We build therapy equipment for rehabilitation clinics. They want a bedside robotic couch that moves the legs and arms of patients who can't yet stand in a stepping rhythm.

1. Volume is 30 a year. It is a middle-priced product: cost matters, but after safety.
2. Patients are 1.5 to 1.9 m tall and weigh up to 135 kg. They lie flat or sit up; the back must rise from flat to at least 65°.
3. Each foot is driven to and fro over at least 450 mm, at 20 full strides a minute, with a steady push of at least 300 N.
4. Each sole also tilts under power, at least 40° toe away and 20° toe towards the patient from upright, with at least 25 N m. The load under each sole is measured.
5. Each forearm (3 kg) swings in the same rhythm over at least 450 mm, and its own angle is driven by ±40°.
6. Every limb can be driven alone, in any phase.
7. With the patient on it, the seat goes from no more than 750 mm high up by at least 250 mm, within a minute.
8. The couch rolls through a 1.1 m ward door and weighs no more than 250 kg empty. In use, with the patient's display and the operator's screen folded in, it takes at most 3.2 x 1.2 m of floor.
9. It runs from one 230 V, 10 A socket through an IEC 60320 C14 inlet, and is to pass IEC 60601-1.
10. It houses our isolated muscle stimulator (80 x 100 x 75 mm, 24 V) and carries a 35 inch display with VESA 200 holes.
11. Patient and staff can each stop it. After a stop or a mains failure, staff can lay the patient flat and free the limbs.
12. Surfaces bear disinfectant. Slots over the foot drives stay under 8 mm.
13. We are a sheet-metal and machine shop. There is no money for moulds or casting patterns.

**Design reasoning**

**What one stride asks**

Twenty strides a minute over 450 mm, run as a sine, peak at π x 450 x 20/60 = 471 mm/s and about 1 m/s². A leg with its foot unit weighs under 30 kg, so acceleration takes some 30 N. The rest of the 300 N is for stiff or stimulated muscles. The lift is the heavy axis: a 135 kg patient and about 110 kg of top frame, cushions and drives make 2.4 kN.

**Pushing the soles along a straight track**

A rotating crank under each foot would need one cheap motor. But a 450 mm stride needs a 225 mm throw. With the ankle at 688 mm, it would dip to 463 mm, and the sole plate reaches 99 mm below the ankle, into the frame at 438 mm. The stride would also be fixed. I choose a straight slide for each foot, with a driven pedal on it.

A toothed belt loses to a ball screw. A 0.95 N m servo on a 40 mm pulley pulls only 47 N and would need a gearbox of more than 6:1. On a 16 mm lead it pushes 0.95 x 2π/0.016 x 0.9 = 335 N directly, and 650 mm/s takes 2,440 of its 3,000 rpm.

The ankle is 182 mm above the screw, so the push tips the saddle. Two size 20 guide blocks 78 mm apart each take 335 x 182/78 = 780 N, against a rating of 17.8 kN. Limit switches sit 4 mm past the 500 mm stroke and rubber buffers 12 mm past it. The cover and side guards leave 7 mm slots.

**The ankle joint**

Each pedal is a bent 4 mm aluminium stirrup in a bent 5 mm aluminium carriage. A 100:1 worm gearmotor gives 32 N m at up to 170°/s. Two 5 mm spring dowels on a 29 mm circle carry that torque into the stirrup: 32/0.029 = 1.1 kN each, against about 8.8 kN in single shear. At the motor's 60 N m peak they press on the milled 3.5 mm sheet with 2,070 N/(5 x 3.5) = 118 MPa, and it yields at about 190. Bending leaves the sheet out of square, so the seats for the bearing housings and shaft stubs are milled afterwards. Hard pins in arc slots stop the pedal 1° past its range. Two 100 kg load cells lie under each sole. The foot strap hangs on the sole plate, so the cells don't feel its pull.

**Arms on their own levers**

Coupling each arm to a foot carriage would save two drives, but need 6 rules it out. Each lever has a 300 W servo and a 100:1 strain wave set under the seat. At its forward end about 3.2 kg of head and 3 kg of forearm hang 0.38 m out, which is 23 N m; tube and mast add about 7. The gear set gives 52 N m, 107 at peak.

The tube is stainless 28 x 2.5: 107 N m / 1,174 mm³ = 91 MPa at peak, against a yield of about 200. The lever works from 8° to 42°, and its mast has four settings. From 3°, and with the mast 60 mm lower, the cradle would pass the pedal unit by only an estimated 23 mm, where a hand needs 100 mm. The mast adds 60 mm and the 5° about 35 mm: 23 + 60 + 35 = 118 mm. At a radius of 803 mm, the 34° that are left swing 2 x 803 x sin 17° = 470 mm. Further back the cradle nears the backrest. A smaller servo with the same gear size turns the cradle with 22 N m. It has a holding brake, as without one a forearm could tip to its stop when power goes.

**Lifting from a low seat**

Vertical columns are the obvious lift. Between the underside of the base rails (155 mm) and that of the top frame (393 mm) there are 238 mm. A single-stage column with 250 mm of stroke and 100 mm of overlap is 350 mm long when closed. It would put the seat at 784 mm.

Two cranks joined by a tie rod fold flat instead, and one actuator lying between the rails drives both. Its 150 mm stroke turns the rear crank by 82° and lifts the top by about 302 mm. The rear crank carries the top on swinging links, because the two crank pins move towards and away from each other.

The rise is uneven. I estimate a worst case of 6,400 N at the rod, still to be tested, against 8,000 N. The rear crank is a 50 x 6 tube over a 490 mm span. With 8 kN from the actuator at its middle and 6 kN from the tie rod 56 mm beside it, it bends with 1,550 N m: 189 MPa in bending. With all of the actuator's 8 kN x 0.114 m = 912 N m as torsion it comes to 212 MPa, 60% of S355's yield. Fatigue at the horns' welds isn't worked out yet.

The backrest has a similar actuator of 6,000 N, for an estimated need of 1,900 N. It is ordered with a stroke to suit, so its limit switches end the range at flat and 75°.

**Thirty a year without moulds**

Frames are sawn S355 box tube with laser-cut lugs, welded and powder coated. Pivots are bought shoulder bolts in composite bushes, with shims that take up welding error. Track beds, saddles and bearing blocks are milled from 6061, and the rail's seat, its datum rib and the dowel holes are cut in one setting. Drive housings, shafts and hubs are turned. One bearing, shaft and gear layout serves levers and cradles. Cushions are plywood, foam and vinyl-coated covers, the loose one without plywood. Actuators, servos, gear sets, rails, screws, castors, screens and all power units are bought.

**Power, stops and moving leads**

Mains stays inside a cabinet at the head end, which also holds the stimulator. From there 48 V feeds the servos, and 24 V the actuators, logic and screens. Four latching stops lie in series: on the cabinet door, at the operator's screen, at the feet and in the patient's hand. A 24 V battery and three hold-to-run buttons lower the back, lower the couch or release the eight brakes.

Two trunks hang in a bow before the rear crank, which pays out as the couch rises. Each pedal's leads roll in a trough beside its track.

**Building and servicing it**

Base, cranks and lift come first, then the top frame with its lever drives and side pads. The tracks are built on the bench and screwed on from below. Seat, backrest, levers, cabinet, stand and harness follow. Cushions come off with screws from below or behind, the loose one by hand, and most of the cabinet's electrics sit on one removable plate. The patient's display stands on its own castors. Solid steel legs keep its centre of mass about 205 mm inside the nearest tipping edge at roughly 0.8 m height, so it tips at about 14°.

**Check against the brief**

1. Volume: met, with no moulds or patterns. Cost: not costed yet, to be done before release.
2. Weight of 135 kg: not shown yet. The rear crank stays below yield, but weld fatigue and the safety factors that IEC 60601-1 asks of patient supports have to be worked out for cranks, links and pivots before the load test. The castors are rated for 200 kg each. They could see about 165 kg when the couch rocks on two of them, which is too much for castors of 150 kg. The 165 kg rests on an estimated mass, shared equally by the two, so the castors are to be tested too. Backrest: met, 75°. Height range: partly missed. Lying flat, a taller patient can be shifted to use the full stroke, but one of 1.5 m would then lie partly over the calf recess, so that is to be tested. Sitting up, with the leg taken as 0.53 of body height, a 1.9 m patient gets about 430 mm and a 1.5 m patient only about 220 mm. A full 450 mm would need them 20 and 230 mm nearer the pedals. The seat can't slide that far, as the calf shells already come within about 40 mm of it, but a loose 50 mm cushion, which hooks over the top of the backrest, should bring the taller one to about 480 mm, which is to be tried. For the shorter one it would have to be 230 mm thick. That puts the hips at the edge of the recess that the calf shells run into, and takes 2 x 230 = 460 mm more pelvis belt, where 330 mm is to spare. Will the shorter stride do for shorter patients who sit up, or shall we lay out seat and calf shells anew?
3. Foot drive: stroke and speed met, 500 mm and 650 mm/s. Push: 335 N less the drag of guides, seals and bearings, which may take 35 N at most and is still to be worked out.
4. Sole: met, 45° and 25°, 32 N m, load measured.
5. Arms: angle met, ±45°. Swing: at least 470 mm as drawn, but only 20 mm can be given up if the cradle's gap to pedal unit or backrest proves too small.
6. Separate limbs: met, eight servo axes.
7. Seat: met, 672 mm, up by 302 mm in 150/3.5 = 43 s.
8. Door: met, about 995 mm wide over the cradle servos. Floor: met, about 2.85 x 1.06 m with the back flat. Mass: the budget is 188 kg, but the pieces add up to nearer 216 kg; under 250 either way, to be weighed.
9. Supply: not shown. 2,150 W take 9.4 A at 230 V, but 10.4 A when the mains is 10% low, so the steady draw has to be worked out and the drives' power capped to suit; servo peaks of up to 5 s can draw more and are to be tested on a 10 A fuse. IEC 60601-1: to be tested. Interference and static discharge on the long data leads need watching.
10. Stimulator and VESA 200: met, with the display on a stand of its own.
11. Stops and rescue: provided, to be tested.
12. Slots: met, 7 mm. Disinfectant: to be tested; webbing and bare foam pads are the weak points, and need a coating or a sealed skin if they soak it up.
13. Shop limits: met.

Another risk remains. The 118 mm between cradle and pedal unit are an estimate, to be measured in the model and then checked on the first couch. The reach of short patients and the cradle's gap to the backrest are to be checked as well.

The stride of shorter patients who sit up waits for your answer; the model that follows has no remedy for it yet.

design.py (build123d, millimetres) builds the pieces and their assembly, and ends with product, the parts list, where each made piece names the folder of its shop programs. Its other words: bodies: what moves as one, the first standing still; joins: how the copies of a body hold; joints: a tree, each at 0 in the pose drawn; stops: copies that meet at the end of a range; loops: pins that close a linkage; couples: gears, screws, belts and cables; followers: pushed along until they touch; cables: drawn only; order: each copy with the way it comes from, and how far; show: about six seconds of the product at work; carries: the load of its use; yearly: how many are made in a year; spec: the ratings, loads, sizes and flows of such a product; drives: what moves each axis; tools: tool points with their payload. Part 1 of 7:

FILE: design.py
"""Robotic couch for stepping therapy: lift, backrest, two foot carriages with pedals, two arm levers with cradles."""
import math
from contextlib import contextmanager
from functools import cache

from build123d import *


# x runs from the feet to the head; side -1 is the near one, the patient's left.
SIDES = (-1, 1)
UP, DOWN = (0, 0, 1), (0, 0, -1)
LOW = (Align.CENTER, Align.CENTER, Align.MIN)
HIGH = (Align.CENTER, Align.CENTER, Align.MAX)
CLEAR = {3: 3.4, 4: 4.5, 5: 5.5, 6: 6.6, 8: 9}  # clearance holes, ISO 273 medium
PITCH = {3: 0.5, 4: 0.7, 5: 0.8, 6: 1, 8: 1.25, 10: 1.5, 12: 1.75}
CLINCH = {3: (4.2, 6.3, 1.5), 4: (5.4, 7.9, 2), 5: (6.4, 8.7, 2)}  # self-clinching nuts: hole, body, height
RIVET_NUT = {5: (7, 10, 1, 12), 6: (9, 13, 1.5, 14)}  # hole, head, its thickness, length
LARGE_WASHER = {4: (4.3, 12, 1), 5: (5.3, 15, 1), 6: (6.4, 18, 1.6)}  # ISO 7093
BEARING_GRIP, KEY_GRIP, STOP_PIN_GRIP = 0.01, 0.03, 0.03  # k5 shafts, P9 keyways, oversize dowels in H7 holes
COUNTERBORE = (9.5, 5.5)  # for an M5 cap screw: diameter, depth
ACCESS = 12  # lets a screw's head into a tube, so that it bears on one wall only
VENT = 4  # lets the air out of a tube that is welded shut

# Base
CASTOR_X, CASTOR_Y, CASTOR_H = 735, 335, 175
WHEEL_D, CASTOR_TRAIL = 125, 40
STEM_D, STEM_L = 22, 80
POST_D, POST_H, POST_SCREW = 35, 100, 74
RAIL_TUBE = (30, 60, 2)  # wide, high, wall
RAIL_Y, RAIL_TOP = 245, 275
RAIL_L = 2 * CASTOR_X - RAIL_TUBE[0]
CROSS_TUBE = (45, 45, 3)
LIGHT_TUBE = (30, 30, 2)
STOUT_TUBE = (30, 30, 3)
UPRIGHT_Y, UPRIGHT_H = 235, 220

# Lift
PLATE = 10  # lugs, arms and links
BUSH_BORE, BUSH_D, PIVOT_THREAD = 16, 18, 12
PIVOT_GAP, SHIM = 3, (16, 22, 1.5)  # between partner plates: the bush's flange, and a shim that is chosen to suit the weldments
PIVOT_PITCH = PLATE + PIVOT_GAP
PIVOT_SHOULDER, LONG_SHOULDER, PIVOT_L, PIVOT_NECK = 16, 25, 18, (9.6, 4)  # ISO 7379
LUG_FOOT = (110, 8)  # long, thick
CRANK_X, CRANK_Z = (-403, 444), 325
CRANK_D, CRANK_WALL, CRANK_PLUG, CRANK_EYE = 50, 6, 10, 36
CRANK_HALF = RAIL_Y - PIVOT_PITCH + PLATE / 2
ARM_L, ARM_DROOP, ARM_Y = 225, 30, 185
LINK_Y = ARM_Y - PIVOT_PITCH
LINK_PIN = (555, 400)
HORN_L, HORN_ANGLE, HORN_T = 114, -125, 6  # the actuator reaches its limit switch while the tie rod is still clear of the front crank
TIE_HORNS = ((80, -50), (85, 40))  # length and angle, front and rear; they keep the couch level within 1 degree
TIE_Y, TIE_FORK_Y, TIE_W, TIE_RIB = 56, 9.3, 30, (20, 6, 68)  # rib: high, thick, short of each eye
EYE_W, EYE_PIN, EYE_OUT, FORK_Y = 26, 10, 32, 16.8  # the actuators' eyes and the forks that take them
LIFT_CLOSED, LIFT_STROKE, ANCHOR_Z = 320, 150, 191

# Top frame
FRAME_TUBE = (45, 45, 2)
FLAT_TUBE = (45, 25, 3)
END_TUBE = (25, 45, 2)
FRAME_Y, FRAME_TOP = 260, 438
FRAME_Z = FRAME_TOP - FRAME_TUBE[1] / 2
FRAME_IN = FRAME_Y - FRAME_TUBE[0]
FRONT_X, FRONT_HALF, REAR_X = -950, 370, 652
HANGER_X, TRACK_TUBE_X, ACTUATOR_TUBE_X = -530, -350, 285
ROUND_TUBE, LINK_TUBE_X = (32, 2.5), 502
SEAT_POST_X, SEAT_CROSS_X, SEAT_RAIL_X, SEAT_Z = (-210, 245), (-105, 180), (-225, 265), 580
SEAT_SCREW_Y = 195
TAB_L, TAB_W, TAB_T, TAB_HOLE = 52, 24, 5, 8
PAD_TAB_X, PAD_SCREW_Y = (-880, -480), 209
# The therapist's emergency stop stands before the pedals, 620 high and in reach from both sides
STATION_RISE, STATION_PLATE_T, STATION, STATION_PITCH = 110, 4, (68, 53), 48  # station: side, height
STATION_AT = (FRONT_X - CROSS_TUBE[0] / 2 - STATION_RISE, 0, FRAME_Z + STATION_RISE)

# Backrest
HINGE_X, HINGE_Z, HINGE_R = 312, 565, 14
BACK_ANGLE, BACK_RANGE = 62.5, (0, 75)
BACK_TUBE_Y, BACK_TUBE_X = FRAME_Y - LIGHT_TUBE[0] - PLATE - PIVOT_PITCH - STOUT_TUBE[0] / 2, (50, 620)
BACK_CROSS_X, BACK_EYE_X, BACK_SCREW_Y = (110, 600), 385, 130
HANDSET_AT = (195, 90)
STRAP_AT, CHEST_STRAP_LEAN = (160, 520), 2.5  # pelvis and chest straps, from the hinge

# Upholstery: plywood, foam and a vinyl cover that wraps under the board
BOARD, SKIN, WRAP, PAD_R, WELT_D = 12, 1, 10, 20, 3
COUCH_HALF, CUSHION_T = 280, 92
SEAT_X, SEAT_BEVEL = (-250, 288), 45
NOTCH_HALF, NOTCH_DEPTH, NOTCH_R = 180, 115, 30
BACK_X, BACK_BEVEL, BACK_SEAM_X = (28, 825), 64, 205
BOLSTER_X, BOLSTER_HALF, BOLSTER_T, BOLSTER_HOOK = (160, 600), 150, 50, 720  # a loose cushion for tall patients who sit up; its back sheet hooks over the backrest's upper end
LEG_PAD_X, LEG_PAD_Y, LEG_PAD_T = (-1015, -372), (190, 280), 65
RAMP_X, RAMP_SLOPE, RAMP_T, RAMP_R = (-370, -252), 48, 50, 8
RAMP_FOOT_Z, RAMP_SCREWS = 447, (55, 125)
PANEL_OUTLINE = ((-366, 397), (290, 397), (290, 578), (-248, 578), (-366, 446))
PANEL_T, PANEL_BOARD, PANEL_R, PANEL_SCREW_Z = 19, 9, 6, 500

# Tracks, with their inside
FOOT_Y, TRAVEL, OVERTRAVEL = 106, 500, 12  # the working stroke, and the way from each end of it to the buffers
BED_X, BED_W, BED_FLOOR, DATUM_RIB = (-1015, -220), 90, 8, (5, 2)  # rib: wide, high
BED_TOP = FRAME_TOP + BED_FLOOR
BED_SCREW_Y = 36
GUARD_T, GUARD_H, GUARD_LIP, GUARD_SCREWS = 2.5, 80, 16, [sum(BED_X) / 2 + 175 * k for k in range(-2, 3)]
GUIDE_X, GUIDE_L, GUIDE_W, GUIDE_PITCH, GUIDE_H, GUIDE_BLOCK_X = -650, 690, 20, 60, 30, 39  # size 20 profile rail
GUIDE_HOLES = [GUIDE_X + (k - 5.5) * GUIDE_PITCH for k in range(12)]
BLOCK_W, BLOCK_HOLES = 44, (36, 32)
SADDLE_X, SADDLE_L, SADDLE_W, SADDLE_H, SADDLE_FLOOR, SADDLE_WALL = -900, 146, 87, 70, 10, 4
SADDLE_FLANGE, SADDLE_HOLES = (100, 18), (120, 90)  # flange: wide, high
SADDLE_Z = BED_TOP + GUIDE_H
SCREW_D, SCREW_LEAD, SCREW_Z = 16, 16, 60  # ball screw, and its height over the bed
NUT_D, NUT_PCD, NUT_ANGLES = 32, 42, (30, 150, 210, 330)
NUT_BLOCK, NUT_BLOCK_HOLES = (28, 68, 41), (16, 54)
END_W, END_H, END_SCREW_Y, END_DOWEL_Y, BUFFER_Y, BUFFER_Z = 70, 92, 24, 12, 20, 35
TRACK_DOWEL, DOWEL_DEPTH, END_SCREW_DEPTH = (4, 12), 9, 13
DOWEL_SLIP = 4.03  # a stock oversize reamer: the dowels are tight in bed and saddle, and the blocks slip over them
FLOAT_X, FLOAT_T, FIXED_X, FIXED_T, MOTOR_BLOCK_X, MOTOR_BLOCK_T, MOTOR_BLOCK_H = -1013, 15, -302, 20, -236, 12, 95
RETAINER_T, RETAINER_PITCH = 3, 42
SWITCH_D, SWITCH_L, SWITCH_Y, SWITCH_GAP, SWITCH_LAG = 8, 40, 35, 1.2, 4  # the limit switches look up at the saddle, this far past the working stroke
SWITCH_X = (SADDLE_X - SADDLE_L / 2 - SWITCH_LAG, SADDLE_X + SADDLE_L / 2 + TRAVEL + SWITCH_LAG)
COVER_T, COVER_W, COVER_H, COVER_SKIRT, COVER_X = 1.5, 76, 38, 75, (-1013, -238)
PEDAL_CABLE, CLIP_Z = 14, -68  # each pedal unit's three leads, in a spiral wrap
TROUGH_T, TROUGH_L, TROUGH_SCREWS, TROUGH_SCREW_Y = 1.5, 590, GUARD_SCREWS[:4], 56.5  # the wrap rolls in a trough on the outer guard's lip
TROUGH_X, TROUGH_Y, TROUGH_FLOOR, TROUGH_RIM = sum(TROUGH_SCREWS) / 4, (52, 66, 104, 114), 64, 12  # y: edge, both walls, edge
CLIPS, CLIP_T = {10: (13, 7.3, 4), PEDAL_CABLE: (14, 9.3, 5)}, 1.6  # P-clips: from screw to cable, from seat to cable, screw; both legs

# Servos: 60 flange with pilot 50 and bolt circle 70, 40 flange with pilot 30 and bolt circle 46
SERVO, SMALL_SERVO = (60, 50, 70, 130), (40, 30, 46, 104)  # flange, pilot, bolt circle, length
SERVO_SHAFT, SERVO_SHOULDER, SERVO_SHAFT_L, SERVO_FLANGE = 9, 6.5, 12, 7

# Pedal units, about the ankle axis
ANKLE_X, ANKLE_Z, PEDAL_TILT, PEDAL_RANGE = -930, 688, 17, (-45, 25)
CARRIAGE_T, CARRIAGE_HALF, CARRIAGE_X, CARRIAGE_BAND, TOWER_R = 5, 82, (-80, 129), -85, 38
CARRIAGE_FLOOR = SADDLE_Z + SADDLE_H - ANKLE_Z
FACED = 0.5  # milled off the cheeks of carriage and stirrup after bending, so that the seats of the ankle axis are square to it
CHEEK_Y, ANKLE_PLAY = CARRIAGE_HALF - FACED, 0.2  # play: at the shoulder of each housing, so that the bearings are never preloaded
ANKLE_PILOT, ANKLE_PCD, ANKLE_HOUSING_T, MOTOR_TILT, GEARBOX_PILOT = 42, 58, 11, 15, (40, 2)
ANKLE_PIN, STOP_SLOT, STOP_PAST = (6, 24), 7, 1  # end stops: a pin in an arc slot, met this many degrees past the working range
STUB_D, STUB_FLANGE, STUB_PCD, STUB_KEY = 15, 40, 29, (5, 25, 48)  # key: width, length, place
DOWEL = (5, 10)  # spring dowels: free of play in both stub and stirrup, which are reamed apart
WORM_BOX_W, WORM_OFFSET, PEDAL_MOTOR_D = 58, 41, 68
STIRRUP_T, STIRRUP_HALF, STIRRUP_BACK, STIRRUP_Z = 4, 70, -48, (-85, 165)
STUB_Y = STIRRUP_HALF - FACED
CALF_PIVOT, CALF_STOP_R, CALF_STOP_SLOT = (69, -14), 32, 7.8
CALF_BUSH, CALF_SPIGOT, FRICTION_WASHER, SPRING_SHIM = (10, 12, 18, 1), 8, (10.5, 20, 2), (10, 16, 1)  # bush: bore, outside, flange, its thickness
DISC_SPRING, SPRING_H = (10.2, 20, 0.5), 0.85  # DIN 2093 C, 1.15 high when free: two in series press with 210 N, and the shell drags with 1.3 N m
REST_T, REST_X, REST_SCREWS, REST_NOSE, REST_R = 12, 95, (103, 121), (160, -106), 8  # the calf shell slides on it when the pedal turns down
CELL_Z, CELL_H, CELL_HOLES, SOLE_BOARD_Z = (-45, 110), 14, (18, 30), 35
SOLE_Z, SOLE_W, SOLE_T, SOLE_PAD_T = (-95, 195), 116, 4, 8
FOOT_STRAP_AT, SOLE_EAR_W, SOLE_EAR_HALF, STRAP_POST = (0, 100), 24, 64, (7.1, 12)  # the foot strap hangs on the sole plate alone, so the load cells don't feel its pull
SOLE_X = STIRRUP_BACK + STIRRUP_T + CELL_H
CALF_T, CALF_R, CALF_FLOOR, CALF_X, LINER_T = 3, 27, -52, (70, 180), 6
CALF_HALF = STIRRUP_HALF - STIRRUP_T - CALF_BUSH[3]
CALF_STRAP_X, CALF_STRAP_Z, FOOT_STRAP_LEAN = (124, 161), -15, 23

# Straps, measured from the screws of their anchors
WEB, WEB_W, BELT_W = 1.5, 20, 25  # webbing
ANCHOR_T, SEWN_LOOP_X, SEWN_L = 2, 18, 38  # each is sewn round the bar of a slotted steel anchor
FOOT_STRAP, SHORT_FOOT_STRAP_L = (165, 55), 98  # to its fold, and the tail that is turned back
SHORT_STRAP_L, LONG_STRAP = 102, ((163, 117), (279, 117))
PELVIS_BELT, CHEST_BELT, BELT_FOLD = (503, 272), (570, 260), 7.5  # they hang doubled: the fold and the buckle, and from layer to layer

# Arm levers
LEVER_X, LEVER_Y, LEVER_Z, LEVER_ANGLE = 45, 350, 352, {-1: 9, 1: 8}
LEVER_RANGE = (8, 42)  # rise of its lower leg; further forward the cradle would come near the pedal's motor, further back near the backrest
LEVER_PIN, LEVER_PIN_R, LEVER_PIN_PLAY = (10, 18), 39, 1  # end stops: a pin under the axis, shut in by a blind groove in the disc's back
LEVER_PIN_LEAN = 2.5  # degrees from straight under the axis, mirrored on the other hand, so that one disc suits both
LEVER_D, LEVER_WALL, LEVER_BEND, LEVER_REACH, LEVER_RISE, LEVER_START = 28, 2.5, 85, 472, 383, 75
MAST_D, MAST_WALL, MAST_L, HEAD_RISE = 22, 4, 310, 670
MAST_SETTINGS, MAST_HOLE, MAST_GROOVE, DOG_POINT = range(-20, 41, 20), 8, (6, 2), (5.5, 4)  # groove: wide, deep; ISO 4028 M8
PLUNGER_THREAD, PLUNGER_L, PLUNGER_STROKE = (16, 1.5), 20, 6
# The cradle servo's two leads are wrapped and tied to the lever: the way along its tube, and their turn from the couch's side toward the inside of the bend
LEAD_TIES, LEAD_SLEEVES, LEAD_BETWEEN = ((155, 45), (380, 30), (530, -20), (785, -70)), ((250, 45), (690, -60)), ((430, 15), (480, -5), (580, -40))
LEAD_D, LEAD_PAIR, LEAD_HUMP = 5, (16.3, 2.6), (11.5, 8)  # pair: from the tube's axis and to each side; hump over them: from the axis, radius
SLEEVE_WALL, SLEEVE_L, SLEEVE_SEAM, LEVER_CLIP_Z = 3, 125, 0.2, 8
LEAD_BOW = (-25, 295, 355)  # middle of the leads' bow between clip and lever; it pays out round the side panel's edge as the lever rises
HOUSING_T, HOUSING_Y, HOUSING_FLOOR, HOUSING_HALF, HOUSING_BOLT = 8, (193, 312), -60, 72, (50, 64)
LEVER_PAD_T, LEVER_PAD_H, HOUSING_TIE_Z = 12, 38, -49  # the housing's floor stays 28 over the base rail
DISC_D, DISC_T, INDEX_R, INDEX_STEP, INDEX_LOCK = 96, 9, 39, 15, (-30, 30, 180)
DISC_TURN, INDEX_LIMITS = {-1: -135, 1: 0}, (-60, 60)  # between two screw heads the sector fits one way only, so the end stops always hold for the lever
SECTOR_T, HUB_D, HUB_H, NECK_D = 6, 50, 38, 26
HEAD_D, HEAD_FLAT, HEAD_AT, FOOT_PITCH = 86, 37, -42, 32
HEAD_SWIVEL, SWIVEL_STEP = {-1: 0, 1: 60}, 30  # a head is set straight, or one or two steps inward
HEAD_RINGS, RING_GROOVE = (-58, -34), (2, 1)  # groove: wide, deep
PLATE_STEP, SPACER_SCREWS = (72, 3), (0, 90, 180)  # step of the motor plate: diameter, depth; set screws in the cone keep the outer spacer still
CRADLE_TILT, CRADLE_RANGE, HUB_CLAMP_Z = {-1: 157, 1: 35}, 45, 20
CRADLE_PIN, CRADLE_PIN_R, CRADLE_PIN_OUT, HEAD_NOSE_D = (6, 16), 28.5, 6.5, 68  # end stops: a pin in an arc groove of the hub
CRADLE_L, CRADLE_T, CRADLE_CORNER, CRADLE_STRAP_X, CRADLE_PITCH = 240, 3, 10, (40, 95), 40
CRADLE_PAD_T, CRADLE_PAD_OVER = 10, 5  # the pad stands over every edge of the metal
CRADLE_SECTION = ((-30, 8), (-18, 0), (18, 0), (30, 8))

# The drive cartridge of levers and cradles, measured from its nose
BARREL_D, NOSE_D, NOSE_L, BARREL_PCD = 80, 56, 9, 68
SHAFT_D, SHAFT_L, SHAFT_KEY, SHAFT_COLLAR, SHAFT_FLANGE = 25, 28, (8, 25, 13), 31, 34
BEARING_LIP, BEARING_W, BEARING_GAP, BEARING_D = 3, 12, 6, 47  # a pair of 7005, back to back
BEARING_END, SPACER_Z, SPACER_D = -BEARING_LIP - 2 * BEARING_W - BEARING_GAP, -BEARING_LIP - BEARING_W - BEARING_GAP / 2, BEARING_D - 0.2
CUP_Z, CUP_L, CUP_PCD, CUP_BORE = -45, 21.3, 24, 16  # size 20 strain wave set
SPLINE_D, SPLINE_W, SPLINE_PCD, SPLINE_Z = 70, 7.5, 62, CUP_Z - CUP_L
MOTOR_Z = -85

# Cabinet, with its inside
CABINET_X, CABINET_HALF, CABINET_Z, CABINET_T = (CASTOR_X + STOUT_TUBE[1] / 2 + RIVET_NUT[6][2], 989), 255, (120, 520), 1.5
DOOR_X, CABINET_BOLT_Z, DOOR_HINGE_Z = (992, 1008), (300, 470), (190, 450)
# A frame and its lip make a gutter under the door's seam, which drains down both sides; the lip presses 2 into the door's gasket
DOOR_FRAME_W, GASKET, GASKET_SQUEEZE = 9, (10, 6), 2  # gasket: wide, thick
STANDOFF, STANDOFF_Y, STANDOFF_Z = (8.7, 10), 115, (214, 496)
CHASSIS_X, CHASSIS_T, CHASSIS_HALF, CHASSIS_Z = CABINET_X[0] + STANDOFF[1], 2, 222, (205, 505)
DOUBLER_T, DOUBLER_W = 4, (100, 40)
INLET_AT, FAN_AT, PATIENT_SOCKET_AT, STOP_AT, LOCK_AT, LEADS_AT, GLAND_PITCH = (920, 180), (900, 400), (872, 488), (150, 440), (-216, 180), (-187, 168), 32
CONNECTORS = {"Trunk connector": (-70, 165), "Signal connector": (85, 165)}
CONNECTOR_CUTOUT, CONNECTOR_HOLES, CONNECTOR_FLANGE = (112, 35), (130, 32), (140, 45, 5)  # rectangular housings of size 24 B
EARTH_AT, BOND_AT, CHASSIS_EARTH_AT, DOOR_EARTH_AT = (175, 142), (175, 178), (203, 250), (200, 300)
# What stands on the chassis plate: wide, high, deep, and the places (y, z)
UNITS = {"Servo drive": ((48, 100, 110), [(-195 + 54 * k, 435) for k in range(4)]),
         "Safety relay": ((23, 100, 110), [(20, 435)]),
         "Contactor": ((45, 78, 85), [(114, 435), (66, 435)]),
         "Brake chopper": ((30, 70, 60), [(-6, 305)]),
         "Stimulator": ((80, 100, 75), [(181, 435)]),
         "Servo supply": ((110, 125, 190), [(-160, 287)]),
         "Logic supply": ((60, 125, 115), [(-60, 287)])}
UNIT_EAR = 8
FUSE_BLOCK, FUSE_BLOCK_AT, FUSE_PITCH = (30, 100, 36), (88, 361), 18  # it lies crosswise under the contactors
BATTERY, BATTERY_AT = (72, 150, 50), (935, 50)  # it lies on the cabinet's floor
CONTROL_BOARD, CONTROL_BOARD_AT, SOLE_BOARD, BOARD_EDGE = (160, 100), (100, 287), (56, 36), 4
BOARD_PLUGS = {"supply": (-73, 5), "stop": (-40, 43), "drives": (-16, 43), "stimulator": (16, 43), "screen": (36, 43), "fan": (56, 43),
               "back": (-49, -42), "lift": (-13, -42), "sensors": (28, -43), "soles": (57, -43), "height": (71, -26), "rescue": (-1, 11)}
CELL_PLUG_X, SOLE_PLUG_Y = 13, 10
JUNCTION, JUNCTION_PITCH, BOX_GLAND, BOX_COLUMNS, BOX_ROWS = (70, 300, 80), 320, (19, 16), 28, 36  # gland: diameter, height
TRUNK_D, TRUNK_Y, BOX_TOP_Y = 25, 70, {"back": -20, "handset": 120}
TRUNK_BOW_AT, TRUNK_BOW_Y, TRUNK_BOW_R = (325, 220), 160, 90  # the trunks' slack for the whole lift
TIE_MOUNT, TIE_LOOP = (20, 1.5), (13.5, 7.5)  # cable ties: side and thickness of the mount, width and height of the loop
RAIL_TIES, RAIL_TIE_Z, FRAME_TIES, TOUCH_TIES = (-280, 100, 480), 231, (HANGER_X, FRONT_X), ((-76, -48), (76, -48))

# Touchscreen and its arm: the pivot stands outboard, and the hinges turn only away from the couch, so that the backrest passes at every setting
ARM_FOOT, ARM_FOOT_T = (937, -235, CABINET_Z[1]), 8
ARM_BASE, ARM_ELBOW, ARM_WRIST, ARM_SWING, ELBOW_SWING = (915, -330, 568), (990, -450, 750), (813, -363, 856), 45, 90
TOUCH, TOUCH_TILT, TOUCH_AT = (326, 199, 35), 49, (811, -404, 900)
# The therapist's stop, with the reset and rescue buttons beside it, stands just behind the screen's upper edge
CONTROL_BOX, CONTROL_BUTTONS, CONTROL_SCREW_PITCH = (200, 40, 36), (-78, -48, 48, 78), 50
BRACKET_T, BRACKET_W, BRACKET_KNEE, BRACKET_SHELF = 3, 70, (27, -25), 58  # knee: up the screen and behind it

# Display and stand
STAND_AT, STAND_LEGS = (-1190, -170), ((-36, 410), (199, 455), (66, 565))  # direction and reach of each leg
STAND_BAR, STAND_BEND, STAR_Z, STAR_T, STAR_R = (40, 25), 90, 165, 8, 85  # solid legs keep it upright on a slope of 10 degrees
SMALL_CASTOR_H = 66
POLE_D, POLE_WALL, POLE_TOP, STAND_HUB, POLE_TIES = 40, 1.5, 1830, (60, 80), ((560, -70), (1125, -40))  # ties: height, and the side of the cables
DISPLAY, DISPLAY_TILT, DISPLAY_AT, VESA, VESA_T = (780, 462, 45), 11, (96, 1726), 200, 3


def polar(length, angle, about=(0, 0)):
    return about[0] + length * math.cos(math.radians(angle)), about[1] + length * math.sin(math.radians(angle))


def slant(a, b):
    return math.degrees(math.atan2(b[1] - a[1], b[0] - a[0]))


def ring(diameter, angles):
    return [polar(diameter / 2, angle) for angle in angles]


def grid(dx, dy):
    return [(i * dx / 2, j * dy / 2) for i in SIDES for j in SIDES]


def back_eye(angle):
    """Where the backrest's actuator takes hold, at this angle of the backrest."""
    return polar(STOUT_TUBE[1] / 2 + EYE_OUT, angle - 90, polar(BACK_EYE_X, angle, (HINGE_X, HINGE_Z)))


FRONT_CRANK, REAR_CRANK = [(x, CRANK_Z) for x in CRANK_X]
FRONT_PIN, REAR_PIN = polar(ARM_L, 180 + ARM_DROOP, FRONT_CRANK), polar(ARM_L, -ARM_DROOP, REAR_CRANK)
FRONT_TIE, REAR_TIE = polar(*TIE_HORNS[0], FRONT_CRANK), polar(*TIE_HORNS[1], REAR_CRANK)
TIE_L = math.dist(FRONT_TIE, REAR_TIE)
HORN_PIN = polar(HORN_L, HORN_ANGLE, REAR_CRANK)
ANCHOR_PIN = (HORN_PIN[0] - math.sqrt(LIFT_CLOSED ** 2 - (HORN_PIN[1] - ANCHOR_Z) ** 2), ANCHOR_Z)
BACK_FOOT = (ACTUATOR_TUBE_X + CROSS_TUBE[0] / 2 + EYE_OUT, FRAME_Z)
# The backrest's actuator is ordered to the millimetre, so that its limit switches end the backrest's range
BACK_CLOSED, BACK_OPEN = [round(math.dist(BACK_FOOT, back_eye(angle))) for angle in BACK_RANGE]
BACK_STROKE = BACK_OPEN - BACK_CLOSED
SQUARE, SIX, EIGHT, TWELVE = range(45, 360, 90), range(0, 360, 60), range(0, 360, 45), range(0, 360, 30)
SPLINE_SCREWS = {"Lever": ring(SPLINE_PCD, TWELVE), "Head": ring(SPLINE_PCD, SIX)}
ANKLE_HOLES = ring(ANKLE_PCD, [MOTOR_TILT + a for a in SQUARE])
BARREL_SCREWS = ring(BARREL_PCD, [angle + 22.5 for angle in EIGHT])  # the stop pin stands between the lowest two


# ---------------------------------------------------------------- features that many pieces share

def drill(diameter, depth, points, along=DOWN):
    """Holes in the piece that is being built, from the points on its surface."""
    with Locations(*[Location(Plane(point, z_dir=along)) for point in points]):
        Cylinder(diameter / 2, depth, align=LOW, mode=Mode.SUBTRACT)


def at_height(z, points):
    return [(x, y, z) for x, y in points]


def cut_circles(diameter, points):
    with Locations(*points):
        Circle(diameter / 2, mode=Mode.SUBTRACT)


def outline(points):
    """A polygon as a face, to be added to a sketch; a third number rounds that corner."""
    corners = [Vector(p[0], p[1]) for p in points]
    face = Face(Wire.make_polygon(corners))
    if face.normal_at().Z < 0:
        face = Face(Wire.make_polygon(corners[::-1]))
    for corner, point in zip(corners, points):
        if len(point) > 2:
            face = face.fillet_2d(point[2], [face.vertices().sort_by_distance(corner)[0]])
    return face


def tangent_hull(a, ra, b, rb):
    """Two circles and the straight flanks between them, in the open sketch."""
    lean = math.degrees(math.acos((ra - rb) / math.dist(a, b)))
    way = slant(a, b)
    add(outline([polar(ra, way + lean, a), polar(ra, way - lean, a), polar(rb, way - lean, b), polar(rb, way + lean, b)]))
    for centre, radius in ((a, ra), (b, rb)):
        with Locations(centre):
            Circle(radius)


def arc_slot(centre, radius, angles, width):
    """A slot with round ends, whose middle line runs between the two angles."""
    with BuildSketch(mode=Mode.PRIVATE) as slot:
        with BuildLine(mode=Mode.PRIVATE) as track:
            CenterArc(centre, radius, angles[0], angles[1] - angles[0])
        SlotArc(track.wire(), width)
    return slot.sketch


def chamfered(points):
    """A turned section (radius, z); a third number chamfers that corner."""
    out = []
    for k, point in enumerate(points):
        if len(point) == 2:
            out.append(tuple(point))
        else:
            out += [polar(point[2], slant(point, other), point) for other in (points[k - 1], points[(k + 1) % len(points)])]
    return out


def turned(section):
    with BuildPart() as part:
        with BuildSketch(Plane.XZ):
            add(outline(chamfered(section)))
        revolve(axis=Axis.Z)
    return part.part


def folded(middle, thick, radius):
    """The section of a sheet that follows a middle line, with this inner radius at its bends; a third number gives a bend its own."""
    edges, ends = [], []
    for side in SIDES:
        last = polar(side * thick / 2, slant(*middle[:2]) + 90, middle[0])
        first = last
        for before, corner, after in zip(middle, middle[1:], middle[2:]):
            come = slant(before, corner)
            turn = (slant(corner, after) - come + 180) % 360 - 180
            hand, mean = math.copysign(1, turn), (corner[2] if len(corner) > 2 else radius) + thick / 2
            centre = polar(hand * mean, come + 90, polar(-mean * math.tan(math.radians(abs(turn) / 2)), come, corner))
            arc = [polar(mean - hand * side * thick / 2, come - hand * 90 + turn * share, centre) for share in (0, 0.5, 1)]
            edges += [Edge.make_line(last, arc[0]), Edge.make_three_point_arc(*arc)]
            last = arc[-1]
        final = polar(side * thick / 2, slant(*middle[-2:]) + 90, middle[-1])
        edges.append(Edge.make_line(last, final))
        ends.append((first, final))
    return Face(Wire(edges + [Edge.make_line(a, b) for a, b in zip(*ends)]))


def folded_bar(middle, thick, radius, x0, x1):
    """That section in the plane YZ, from x0 to x1."""
    with BuildPart() as bar:
        with BuildSketch(Plane.YZ.offset(x0)):
            add(folded(middle, thick, radius))
        extrude(amount=x1 - x0, dir=(1, 0, 0))
    return bar.part


def channel(half, floor, top, thick, facet=0):
    """The middle line of a U, from its outside sizes. One that is deeper than wide turns its corners in two bends, with a facet between."""
    y, z = half - thick / 2, floor + math.copysign(thick / 2, top - floor)
    side = [(y - facet, z), (y, z + facet), (y, top)] if facet else [(y, z), (y, top)]
    return [(-a, b) for a, b in reversed(side)] + side


def box_tube(length, section, vent=False):
    """Rectangular steel tube along x."""
    wide, high, wall = section
    with BuildPart() as tube:
        with BuildSketch(Plane.YZ):
            RectangleRounded(wide, high, wall + 1)
            RectangleRounded(wide - 2 * wall, high - 2 * wall, 1, mode=Mode.SUBTRACT)
        extrude(amount=length / 2, both=True)
        if vent:
            drill(VENT, wall + 1, [(length / 4, 0, -high / 2)], UP)
    return tube.part


def round_tube(length, diameter, wall, vent=False):
    """Round tube along z."""
    with BuildPart() as tube:
        Cylinder(diameter / 2, length)
        Hole(diameter / 2 - wall)
        if vent:
            drill(VENT, wall + 2, [(0, -diameter / 2, length / 8)], (0, 1, 0))
    return tube.part


def link_plate(length, radii, holes, thick=PLATE):
    """A flat link along x with an eye at each end."""
    with BuildPart() as link:
        with BuildSketch():
            tangent_hull((0, 0), radii[0], (length, 0), radii[1])
            cut_circles(holes[0], [(0, 0)])
            cut_circles(holes[1], [(length, 0)])
        extrude(amount=thick / 2, both=True)
    return link.part


def lug(length, radius, hole, thick=PLATE, foot=None):
    """An eye at the origin, with its foot at -x."""
    heel = (-length, foot / 2 if foot else radius)
    flank = polar(radius, slant((0, 0), heel) - math.degrees(math.acos(radius / math.hypot(*heel))))
    with BuildPart() as plate:
        with BuildSketch():
            Circle(radius)
            add(outline([flank, heel, (heel[0], -heel[1]), (flank[0], -flank[1])]))
            cut_circles(hole, [(0, 0)])
        extrude(amount=thick / 2, both=True)
    return plate.part


def hex_socket(across, depth, top):
    with BuildSketch(Plane.XY.offset(top)) as socket:
        RegularPolygon(across / 2, 6, major_radius=False)
    extrude(socket.sketch, amount=-depth, mode=Mode.SUBTRACT)


def keyway(key, radius, depth):
    """Mills a keyway into the +y side of the shaft that is being built."""
    width, length, z = key
    with BuildSketch(Plane.XZ.offset(depth - radius)) as slot:
        with Locations((0, z)):
            SlotOverall(length, width - KEY_GRIP, rotation=90)
    extrude(slot.sketch, amount=-2 * depth, mode=Mode.SUBTRACT)


# ---------------------------------------------------------------- base

def make_base_rail():
    return box_tube(RAIL_L, RAIL_TUBE, vent=True)


def make_base_cross_tube():
    with BuildPart() as tube:
        add(box_tube(2 * (CASTOR_Y - 10), RAIL_TUBE, vent=True))
        drill(POST_D, RAIL_TUBE[1], [(side * CASTOR_Y, 0, RAIL_TUBE[1] / 2) for side in SIDES])  # coped to the posts
    return tube.part


CASTOR_POST = [(STEM_D / 2, 0, 1), (POST_D / 2, 0, 0.5), (POST_D / 2, POST_H, 2), (0, POST_H), (0, STEM_L + 3), (STEM_D / 2, STEM_L + 3)]


def make_castor_post():
    with BuildPart() as post:
        add(turned(CASTOR_POST))
        drill(8, POST_D / 2, [(POST_D / 2, 0, POST_SCREW)], (-1, 0, 0))
    return post.part


def make_anchor_tube():
    return box_tube(2 * RAIL_Y - RAIL_TUBE[0], CROSS_TUBE, vent=True)


def make_upright():
    with BuildPart() as tube:
        add(box_tube(UPRIGHT_H, STOUT_TUBE))
        drill(RIVET_NUT[6][0], STOUT_TUBE[2] + 1, [(z - RAIL_TOP - UPRIGHT_H / 2, 0, STOUT_TUBE[1] / 2) for z in CABINET_BOLT_Z])
    return tube.part


def make_upright_bar():
    return box_tube(2 * CABINET_HALF, LIGHT_TUBE)


def make_lug_foot():
    with BuildPart() as foot:  # it leads the lug's 7 kN into the side walls of the rail
        with BuildSketch():
            RectangleRounded(LUG_FOOT[0], RAIL_TUBE[0], 3)
        extrude(amount=LUG_FOOT[1])
    return foot.part


def make_lift_lug():
    return lug(CRANK_Z - RAIL_TOP - LUG_FOOT[1], 31, BUSH_D, foot=76)


def make_anchor_lug():
    return lug(EYE_OUT, 12, EYE_PIN, HORN_T, foot=CROSS_TUBE[1] - 2 * CROSS_TUBE[2] - 2)  # its foot reaches the tube's side walls


def make_actuator_lug():
    return lug(EYE_OUT, 12, EYE_PIN, HORN_T)


# ---------------------------------------------------------------- lift

def make_crank_tube():
    return round_tube(2 * (CRANK_HALF - CRANK_PLUG), CRANK_D, CRANK_WALL)


CRANK_SOCKET, CRANK_END_L = LONG_SHOULDER - PIVOT_SHOULDER, 28  # the bolt's shoulder sits in the socket, so that its neck is not bent
CRANK_END = [(BUSH_BORE / 2, 0, 0.5), (CRANK_D / 2, 0, 0.5), (CRANK_D / 2, -CRANK_PLUG), (CRANK_D / 2 - CRANK_WALL - 0.1, -CRANK_PLUG),
             (CRANK_D / 2 - CRANK_WALL - 0.1, -CRANK_END_L, 1), (PIVOT_THREAD / 2, -CRANK_END_L), (PIVOT_THREAD / 2, -CRANK_SOCKET), (BUSH_BORE / 2, -CRANK_SOCKET)]


def make_crank_end():
    return turned(CRANK_END)


def make_crank_arm():
    return link_plate(ARM_L, (CRANK_EYE, 20), (CRANK_D + 0.4, PIVOT_THREAD))


def make_drive_horn():
    return link_plate(HORN_L, (CRANK_EYE, 15), (CRANK_D + 0.4, EYE_PIN), HORN_T)


def make_front_tie_horn():
    return link_plate(TIE_HORNS[0][0], (CRANK_EYE, 16), (CRANK_D + 0.4, BUSH_BORE), HORN_T)


def make_rear_tie_horn():
    return link_plate(TIE_HORNS[1][0], (CRANK_EYE, 16), (CRANK_D + 0.4, BUSH_BORE), HORN_T)


def make_tie_rod():
    return link_plate(TIE_L, (TIE_W / 2, TIE_W / 2), (BUSH_D, BUSH_D))


def make_tie_rib():
    high, thick, short = TIE_RIB
    with BuildPart() as rib:  # the rod is pushed with up to 6 kN, and would buckle without it; stitch welded
        with BuildSketch():
            add(outline([(short, 0), (TIE_L - short, 0), (TIE_L - short, thick), (TIE_L - 2 * short, high), (2 * short, high), (short, thick)]))
        extrude(amount=thick / 2, both=True)
    return rib.part


def make_lift_link():
    return link_plate(math.dist(REAR_PIN, LINK_PIN), (23, 23), (BUSH_D, BUSH_D))


def make_link_brace():
    return round_tube(2 * LINK_Y - PLATE, *ROUND_TUBE, vent=True)


def make_hanger():
    x, z = HANGER_X - FRONT_PIN[0], FRAME_TOP - CROSS_TUBE[1] - FRONT_PIN[1]
    lean = slant((0, 0), (x, z))
    with BuildPart() as hanger:
        with BuildSketch():
            Circle(21)
            add(outline([polar(21, lean - 90), (x + 21, z), (x - 21, z), polar(21, lean + 90)]))
            cut_circles(BUSH_D, [(0, 0)])
        extrude(amount=PLATE / 2, both=True)
    return hanger.part


def make_link_lug():
    return link_plate(math.dist((LINK_TUBE_X, FRAME_Z), LINK_PIN), (25, 18), (ROUND_TUBE[0] + 0.4, PIVOT_THREAD))


# ---------------------------------------------------------------- top frame and back frame

SIDE_TUBE_L = REAR_X - FRONT_X - CROSS_TUBE[0] / 2
BED_BOLTS = [side * FOOT_Y + k * BED_SCREW_Y for side in SIDES for k in SIDES]


def make_side_tube():
    return box_tube(SIDE_TUBE_L, FRAME_TUBE)


def bearer(length, section, places):
    with BuildPart() as tube:
        add(box_tube(length, section))
        drill(CLEAR[6], section[2] + 1, [(y, 0, section[1] / 2) for y in places])
        drill(ACCESS, section[2] + 1, [(y, 0, -section[1] / 2) for y in places], UP)
    return tube.part


def make_front_bar():
    return bearer(2 * FRONT_HALF, CROSS_TUBE, BED_BOLTS)


def make_track_tube():
    return bearer(2 * FRAME_IN, FLAT_TUBE, BED_BOLTS)


def make_hanger_tube():
    return box_tube(2 * FRAME_IN, CROSS_TUBE, vent=True)


def make_actuator_tube():
    with BuildPart() as tube:
        add(box_tube(2 * FRAME_IN, CROSS_TUBE))
        drill(RIVET_NUT[5][0], CROSS_TUBE[2] + 1, [(side * JUNCTION_PITCH / 2, CROSS_TUBE[0] / 2, 0) for side in SIDES], (0, -1, 0))
    return tube.part


def make_rear_bar():
    return box_tube(2 * FRAME_IN, END_TUBE, vent=True)


def make_link_tube():
    return round_tube(2 * FRAME_IN, *ROUND_TUBE, vent=True)


def make_seat_post():
    return box_tube(SEAT_Z - LIGHT_TUBE[1] - FRAME_TOP, LIGHT_TUBE, vent=True)


def make_seat_rail():
    return box_tube(SEAT_RAIL_X[1] - SEAT_RAIL_X[0], LIGHT_TUBE)


def make_seat_cross_tube():
    return bearer(2 * (FRAME_Y - LIGHT_TUBE[0]), LIGHT_TUBE, (-SEAT_SCREW_Y, SEAT_SCREW_Y))


STATION_POST_L, STATION_SCREWS = math.hypot(STATION_RISE, STATION_RISE), [(0, side * STATION_PITCH / 2) for side in SIDES]


def make_station_post():
    with BuildPart() as post:
        add(box_tube(2 * STATION_POST_L, LIGHT_TUBE))
        for end in SIDES:
            split(bisect_by=Plane((end * STATION_POST_L / 2, 0, 0), z_dir=(end, 0, 1)), keep=Keep.BOTTOM)
        drill(VENT, LIGHT_TUBE[2] + 1, [(0, 0, -LIGHT_TUBE[1] / 2)], UP)
    return post.part


def make_station_plate():
    with BuildPart() as plate:
        with BuildSketch():
            RectangleRounded(STATION[0], STATION[0], 6)
            cut_circles(CLEAR[4], STATION_SCREWS)
        extrude(amount=STATION_PLATE_T)
    return plate.part


def make_seat_lug():
    return lug(90, HINGE_R, BUSH_D)


def make_back_lug():
    return lug(100, HINGE_R, PIVOT_THREAD)


def make_pad_tab():
    with BuildPart() as tab:
        with BuildSketch():
            with Locations((TAB_L / 2 - TAB_HOLE, 0)):
                RectangleRounded(TAB_L, TAB_W, 3)
            cut_circles(CLEAR[6], [(0, 0)])
        extrude(amount=TAB_T)
    return tab.part


def make_lever_pad():
    with BuildPart() as pad:
        with BuildSketch():
            RectangleRounded(2 * HOUSING_BOLT[0] + 36, LEVER_PAD_H, 3)
            cut_circles(8, [(side * HOUSING_BOLT[0], 0) for side in SIDES])
        extrude(amount=LEVER_PAD_T)
    return pad.part


RAMP_BRACKET_T, RAMP_BRACKET_W = 3, 60
RAMP_BRACKET_Y = PAD_SCREW_Y - TAB_HOLE + RAMP_BRACKET_W / 2


def ramp_bracket_line():
    """Its foot lies on the side tube, its slope under the ramp pad, and its head against the seat post."""
    t, rise = RAMP_BRACKET_T, math.tan(math.radians(RAMP_SLOPE))
    on_slope = polar(-t / 2, RAMP_SLOPE + 90, (RAMP_X[0], RAMP_FOOT_Z))
    low, high, post = [polar(along, RAMP_SLOPE, on_slope) for along in (30, 145)] + [SEAT_POST_X[0] - LIGHT_TUBE[0] / 2 - t / 2]
    foot = FRAME_TOP + t / 2
    return [(low[0] + 25, foot), (low[0], foot), low, high, (post, high[1]), (post, high[1] - 30)]


def make_ramp_bracket():
    with BuildPart() as bracket:
        with BuildSketch(Plane.XZ):
            add(folded(ramp_bracket_line(), RAMP_BRACKET_T, RAMP_BRACKET_T))
        extrude(amount=RAMP_BRACKET_W / 2, both=True)
        normal = polar(-1, RAMP_SLOPE + 90)
        places = [polar(along, RAMP_SLOPE, (RAMP_X[0], RAMP_FOOT_Z)) for along in RAMP_SCREWS]
        drill(CLEAR[6], RAMP_BRACKET_T, [(x, side * (RAMP_BRACKET_W / 2 - TAB_HOLE), z) for x, z in places for side in SIDES], (normal[0], 0, normal[1]))
    return bracket.part


def make_back_tube():
    with BuildPart() as tube:
        add(box_tube(BACK_TUBE_X[1] - BACK_TUBE_X[0], STOUT_TUBE))
        drill(RIVET_NUT[5][0], STOUT_TUBE[2] + 1, [(x - sum(BACK_TUBE_X) / 2, STOUT_TUBE[0] / 2, 0) for x in STRAP_AT], (0, -1, 0))
    return tube.part


def make_back_cross_tube():
    return bearer(2 * BACK_TUBE_Y - STOUT_TUBE[0], LIGHT_TUBE, (-BACK_SCREW_Y, BACK_SCREW_Y))


def make_back_yoke():
    return box_tube(2 * BACK_TUBE_Y - STOUT_TUBE[0], STOUT_TUBE, vent=True)


# ---------------------------------------------------------------- upholstery
# Each cushion but the loose one is a sharp core that is padded all round by its edge radius. The board lies on z = 0.

def bevel_section(x0, x1, front, rear, top):
    return [(x0, -30), (x1, -30), (x1, BOARD), (x1 - rear, top), (x0 + front, top), (x0, BOARD)]


@cache
def seat_core():
    x0, x1, half = SEAT_X[0] + PAD_R, SEAT_X[1] - PAD_R, COUCH_HALF - PAD_R
    with BuildPart() as core:
        with BuildSketch(Plane.XZ):
            add(outline(bevel_section(x0, x1, 0, SEAT_BEVEL * 0.8, CUSHION_T - PAD_R)[:-1]))
        extrude(amount=half, both=True)
        with BuildSketch():  # room for the calves
            with Locations((x0, 0)):
                RectangleRounded(2 * NOTCH_DEPTH, 2 * (NOTCH_HALF + PAD_R), NOTCH_R + PAD_R)
        extrude(amount=CUSHION_T, both=True, mode=Mode.SUBTRACT)
    return core.part


@cache
def back_core():
    section = bevel_section(BACK_X[0] + PAD_R, BACK_X[1] - PAD_R, BACK_BEVEL * 0.8, 0, CUSHION_T - PAD_R)
    with BuildPart() as core:
        with BuildSketch(Plane.XZ):
            add(outline(section[:2] + section[3:]))
        extrude(amount=COUCH_HALF - PAD_R, both=True)
    return core.part


LEG_PAD = (LEG_PAD_X[1] - LEG_PAD_X[0], LEG_PAD_Y[1] - LEG_PAD_Y[0])


@cache
def leg_pad_core():
    with BuildPart() as core:
        with Locations((0, 0, LEG_PAD_T - PAD_R)):
            Box(LEG_PAD[0] - 2 * PAD_R, LEG_PAD[1] - 2 * PAD_R, LEG_PAD_T + 10, align=HIGH)
    return core.part


RAMP_L = (RAMP_X[1] - RAMP_X[0]) / math.cos(math.radians(RAMP_SLOPE))
RAMP_LEAN = math.tan(math.radians(RAMP_SLOPE))  # its ends stand upright


def ramp_section(inset, z0, z1):
    start, end = inset * math.hypot(1, RAMP_LEAN), RAMP_L - inset * math.hypot(1, RAMP_LEAN)
    return [(start + z0 * RAMP_LEAN, z0), (end + z0 * RAMP_LEAN, z0), (end + z1 * RAMP_LEAN, z1), (start + z1 * RAMP_LEAN, z1)]


@cache
def ramp_core():
    heel, *rest = ramp_section(RAMP_R, -20, RAMP_T - RAMP_R)
    toe = ramp_section(RAMP_R, 3, 3)[0]  # its lower edge is blunt
    with BuildPart() as core:
        with BuildSketch(Plane.XZ):
            add(outline([toe, (toe[0], heel[1]), *rest]))
        extrude(amount=LEG_PAD[1] / 2 - RAMP_R, both=True)
    return core.part


def panel_face(inset, hand=1):
    with BuildSketch() as face:
        add(outline([(hand * x, z - PANEL_SCREW_Z) for x, z in PANEL_OUTLINE]))
        offset(amount=-inset, kind=Kind.INTERSECTION)
    return face.sketch


@cache
def panel_core(hand):
    with BuildPart() as core:
        with BuildSketch(Plane.XY.offset(PANEL_T - PANEL_R)):
            add(panel_face(PANEL_R, hand))
        extrude(amount=-2 * PANEL_T)
    return core.part


def padded(core, reach, floor):
    with BuildPart() as pad:
        add(core)
        offset(amount=reach, kind=Kind.ARC)
        split(bisect_by=Plane.XY.offset(floor), keep=Keep.TOP)
    return pad.part


def footprint(core, radius, inset=0):
    """The outline of a cushion's board."""
    face = padded(core, radius - SKIN, 0).faces().filter_by(Plane.XY).sort_by(Axis.Z)[0]
    with BuildSketch() as shape:
        add(Face(face.outer_wire()))
        if inset:
            offset(amount=-inset, kind=Kind.ARC)
    return shape.sketch

def cover(core, radius):
    with BuildPart() as skin:
        cushion = padded(core, radius - SKIN, 0)
        add(cushion)
        offset(amount=SKIN, kind=Kind.ARC)
        add(cushion, mode=Mode.SUBTRACT)
        extrude(footprint(core, radius, WRAP), amount=SKIN, dir=DOWN, mode=Mode.SUBTRACT)
    return skin.part


def welt(core):
    """The piping in a cover's side seam, in the plane XZ: it follows the core's section, half way round the padded edge."""
    flank = core.faces().sort_by(Axis.Y)[0]
    with BuildSketch(Plane.XZ) as seam:
        add(outline([(edge.position_at(0).X, edge.position_at(0).Z) for edge in flank.outer_wire().order_edges()]))
        offset(amount=WELT_OUT, kind=Kind.ARC)
        split(bisect_by=Plane.ZX.offset(WELT_D), keep=Keep.TOP)
    path = Wire(seam.sketch.edges().sort_by(Axis.Z)[1:])
    with BuildPart() as cord:
        with BuildSketch(Plane(path.position_at(0), z_dir=path.tangent_at(0))):
            Circle(WELT_D / 2)
        sweep(path=path)
    return cord.part


WELT_PROUD = WELT_D / 2 - 0.03
WELT_OUT = (PAD_R + WELT_PROUD) * math.sin(math.radians(45))


def make_seat_welt():
    return welt(seat_core())


def make_back_welt():
    return welt(back_core())


def make_cross_welt():
    """In the seam across each side of the backrest's cover."""
    with BuildPart() as cord:
        rod(WELT_D, WELT_D, CUSHION_T - PAD_R)
    return cord.part


def cushion_board(shape, thick, places):
    with BuildPart() as board:
        extrude(shape, amount=thick, dir=UP)
        drill(TEE_NUT_HOLE, thick, at_height(thick, places))
    return board.part


TEE_NUT_HOLE = 8
SEAT_SCREWS = [(x, side * SEAT_SCREW_Y) for x in SEAT_CROSS_X for side in SIDES]
BACK_SCREWS = [(x, side * BACK_SCREW_Y) for x in BACK_CROSS_X for side in SIDES]
PAD_SCREW_OFF = sum(LEG_PAD_Y) / 2 - PAD_SCREW_Y
PANEL_SCREW_X = [x + way * (TAB_L - TAB_HOLE - LIGHT_TUBE[0] / 2 + 3) for x, way in zip(SEAT_POST_X, (1, -1))]


def make_seat_board():
    return cushion_board(footprint(seat_core(), PAD_R), BOARD, SEAT_SCREWS)


def make_seat_foam():
    return padded(seat_core(), PAD_R - SKIN, BOARD)


def make_seat_cover():
    return cover(seat_core(), PAD_R)


def make_back_board():
    return cushion_board(footprint(back_core(), PAD_R), BOARD, BACK_SCREWS)


def make_back_foam():
    return padded(back_core(), PAD_R - SKIN, BOARD)


def make_back_cover():
    return cover(back_core(), PAD_R)


def bolster(inset):
    """The loose cushion, from its back sheet up."""
    x0, x1 = BOLSTER_X
    with BuildPart() as pad:
        block((x0 + inset, x1 - inset), both(BOLSTER_HALF - inset), (0, BOLSTER_T - SKIN - inset), PAD_R - inset)
        fillet(pad.faces().sort_by(Axis.Z)[-1].edges(), 12 - inset)
    return pad.part


def make_bolster_sheet():
    top, end, low = CUSHION_T + SKIN / 2, BACK_X[1] + 1.5 * SKIN, -2.5 * SKIN
    with BuildPart() as sheet:
        with BuildSketch(Plane.XZ):
            add(folded([(BOLSTER_X[0], top), (end, top, PAD_R + SKIN), (end, low, 3), (BOLSTER_HOOK, low)], SKIN, 3))
        extrude(amount=BOLSTER_HALF, both=True)
    return sheet.part


def make_bolster_foam():
    return bolster(SKIN)


def make_bolster_cover():
    with BuildPart() as skin:
        add(bolster(0))
        add(bolster(SKIN), mode=Mode.SUBTRACT)
    return skin.part


def make_leg_pad_board():
    places = [(x - sum(LEG_PAD_X) / 2, side * PAD_SCREW_OFF) for x in PAD_TAB_X for side in SIDES]
    return cushion_board(footprint(leg_pad_core(), PAD_R), BOARD, places)


def make_leg_pad_foam():
    return padded(leg_pad_core(), PAD_R - SKIN, BOARD)


def make_leg_pad_cover():
    return cover(leg_pad_core(), PAD_R)


RAMP_INSET = 3  # the cover rounds over the foam's cut edges


def make_ramp_board():
    start, end = ramp_section(RAMP_INSET, 0, BOARD)[3][0], ramp_section(SKIN, 0, BOARD)[1][0] - 2
    with BuildSketch() as shape:
        with Locations(((start + end) / 2, 0)):
            RectangleRounded(end - start, LEG_PAD[1] - 2 * SKIN, RAMP_R)
    return cushion_board(shape.sketch, BOARD, [(x, side * PAD_SCREW_OFF) for x in RAMP_SCREWS for side in SIDES])


RAMP_FOAM_SECTION = ramp_section(2 * RAMP_INSET + 2, BOARD, RAMP_T - RAMP_INSET)


def make_ramp_foam():
    with BuildPart() as foam:
        with BuildSketch(Plane.XZ):
            add(outline(RAMP_FOAM_SECTION))
        extrude(amount=LEG_PAD[1] / 2 - RAMP_INSET - 1, both=True)
    return foam.part


def make_ramp_cover():
    return cover(ramp_core(), RAMP_R)


def make_panel_board():
    return cushion_board(footprint(panel_core(1), PANEL_R), PANEL_BOARD, [(x, 0) for x in PANEL_SCREW_X])


PANEL_FOAM = 8


def make_panel_foam():
    with BuildPart() as foam:
        extrude(panel_face(PANEL_R - 1), amount=PANEL_FOAM, dir=UP)
    return foam.part


def make_left_panel_cover():
    return cover(panel_core(1), PANEL_R)


def make_right_panel_cover():
    return cover(panel_core(-1), PANEL_R)


# ---------------------------------------------------------------- tracks; the bed's floor is their z = 0

END_BLOCK_X = (FLOAT_X + FLOAT_T / 2, FIXED_X + FIXED_T / 2, MOTOR_BLOCK_X + MOTOR_BLOCK_T / 2)
END_SCREWS, END_DOWELS = [[(x, side * y) for x in END_BLOCK_X for side in SIDES] for y in (END_SCREW_Y, END_DOWEL_Y)]
BED_SCREWS = [(x, side * BED_SCREW_Y) for x in (FRONT_X, TRACK_TUBE_X) for side in SIDES]
SWITCHES = [(x, SWITCH_Y) for x in SWITCH_X]


def make_track_bed():
    with BuildPart() as bed:  # the rail's seat, the rib that it lies against and the dowel holes are cut in one setting
        with Locations((sum(BED_X) / 2, 0, 0)):
            Box(BED_X[1] - BED_X[0], BED_W, BED_FLOOR, align=HIGH)
        with Locations((GUIDE_X, (GUIDE_W + DATUM_RIB[0]) / 2, 0)):
            Box(GUIDE_L, *DATUM_RIB, align=LOW)
        drill(5, BED_FLOOR, [(x, 0, 0) for x in GUIDE_HOLES])
        for diameter, places in ((6, BED_SCREWS), (CLEAR[5], END_SCREWS), (TRACK_DOWEL[0], END_DOWELS), (SWITCH_D, SWITCHES)):
            drill(diameter, BED_FLOOR, at_height(0, places))
        for side in SIDES:
            drill(4, 11, [(x, side * BED_W / 2, -BED_FLOOR / 2) for x in GUARD_SCREWS], (0, -side, 0))
    return bed.part


def make_track_guard():
    """About the middle of the bed. The slot between it and the cover is under 8 wide, and lets no finger in."""
    y, z, middle = (BED_W + GUARD_T) / 2, GUARD_H - GUARD_T / 2, sum(BED_X) / 2
    with BuildPart() as guard:
        add(folded_bar([(y, 0.5 - BED_FLOOR), (y, z), (BED_W / 2 + GUARD_LIP, z)], GUARD_T, GUARD_T, BED_X[0] - middle, BED_X[1] - middle))
        with BuildSketch(Plane.XZ):  # open slots, by which it drops over its screws
            with Locations(*[(x - middle, -BED_FLOOR) for x in GUARD_SCREWS]):
                SlotCenterToCenter(BED_FLOOR, CLEAR[4], rotation=90)
        extrude(amount=-BED_W, mode=Mode.SUBTRACT)
        drill(3, GUARD_T, [(x - middle, TROUGH_SCREW_Y, GUARD_H) for x in GUARD_SCREWS])
    return guard.part


TROUGH_CLIP = (TROUGH_SCREWS[-1], CARRIAGE_HALF + CLIPS[PEDAL_CABLE][1] - CLIPS[PEDAL_CABLE][0])  # it holds the wrap in the plane of the carriage's clip


def make_cable_trough():
    """About its own middle. It covers the guard's cut edge and the slot beside the leg pad, and shows the wrap only its bends."""
    top, floor = GUARD_H + TROUGH_T / 2, TROUGH_FLOOR + TROUGH_T / 2
    start, inner, outer, end = TROUGH_Y
    line = [(start, top), (inner, top), (inner, floor), (outer, floor), (outer, floor + TROUGH_RIM), (end, floor + TROUGH_RIM)]
    with BuildPart() as trough:
        add(folded_bar(line, TROUGH_T, TROUGH_T, -TROUGH_L / 2, TROUGH_L / 2))
        fillet(trough.edges().filter_by(Axis.Z).group_by(Axis.Y)[-1], 6)
        drill(CLEAR[3], TROUGH_T, [(x - TROUGH_X, TROUGH_SCREW_Y, GUARD_H) for x in TROUGH_SCREWS], UP)
        drill(CLINCH[5][0], TROUGH_T, [(hand * (TROUGH_CLIP[0] - TROUGH_X), TROUGH_CLIP[1], TROUGH_FLOOR) for hand in SIDES], UP)
    return trough.part


def end_block(thick, high):
    """A block that stands across the bed. The ball screw runs along its z, and y is up."""
    with BuildPart() as block:
        with Locations((0, high / 2 - SCREW_Z, 0)):
            Box(END_W, high, thick, align=LOW)
        drill(5, END_SCREW_DEPTH, [(side * END_SCREW_Y, -SCREW_Z, thick / 2) for side in SIDES], (0, 1, 0))
        drill(DOWEL_SLIP, DOWEL_DEPTH, [(side * END_DOWEL_Y, -SCREW_Z, thick / 2) for side in SIDES], (0, 1, 0))
    return block.part


def bearing_block(thick, seat, depth, passage):
    """Its seat opens toward +z. It carries the cover and two rubber buffers."""
    with BuildPart() as block:
        add(end_block(thick, END_H))
        drill(seat, depth, [(0, 0, thick)])
        drill(passage, thick, [(0, 0, thick)])
        drill(4, 11, [(side * (END_SCREW_Y + 4), END_H - SCREW_Z, thick / 2) for side in SIDES], (0, -1, 0))
        drill(4, thick, [(side * BUFFER_Y, BUFFER_Z - SCREW_Z, thick) for side in SIDES])
    return block.part


FLOAT_SEAT, FIXED_SEAT = (26, 10, 20), (28, 15.9, 22)  # one 6000, two 6001 that stand proud for the retainer to clamp: seat, depth, passage


def make_floating_block():
    return bearing_block(FLOAT_T, *FLOAT_SEAT)


def make_fixed_block():
    with BuildPart() as block:
        add(bearing_block(FIXED_T, *FIXED_SEAT))
        drill(4, FIXED_T, [(side * RETAINER_PITCH / 2, 0, FIXED_T) for side in SIDES])
    return block.part


def make_bearing_retainer():
    with BuildPart() as plate:
        with BuildSketch():
            RectangleRounded(RETAINER_PITCH + 14, 36, 6)
            cut_circles(24, [(0, 0)])
            cut_circles(CLEAR[4], [(side * RETAINER_PITCH / 2, 0) for side in SIDES])
        extrude(amount=RETAINER_T)
    return plate.part
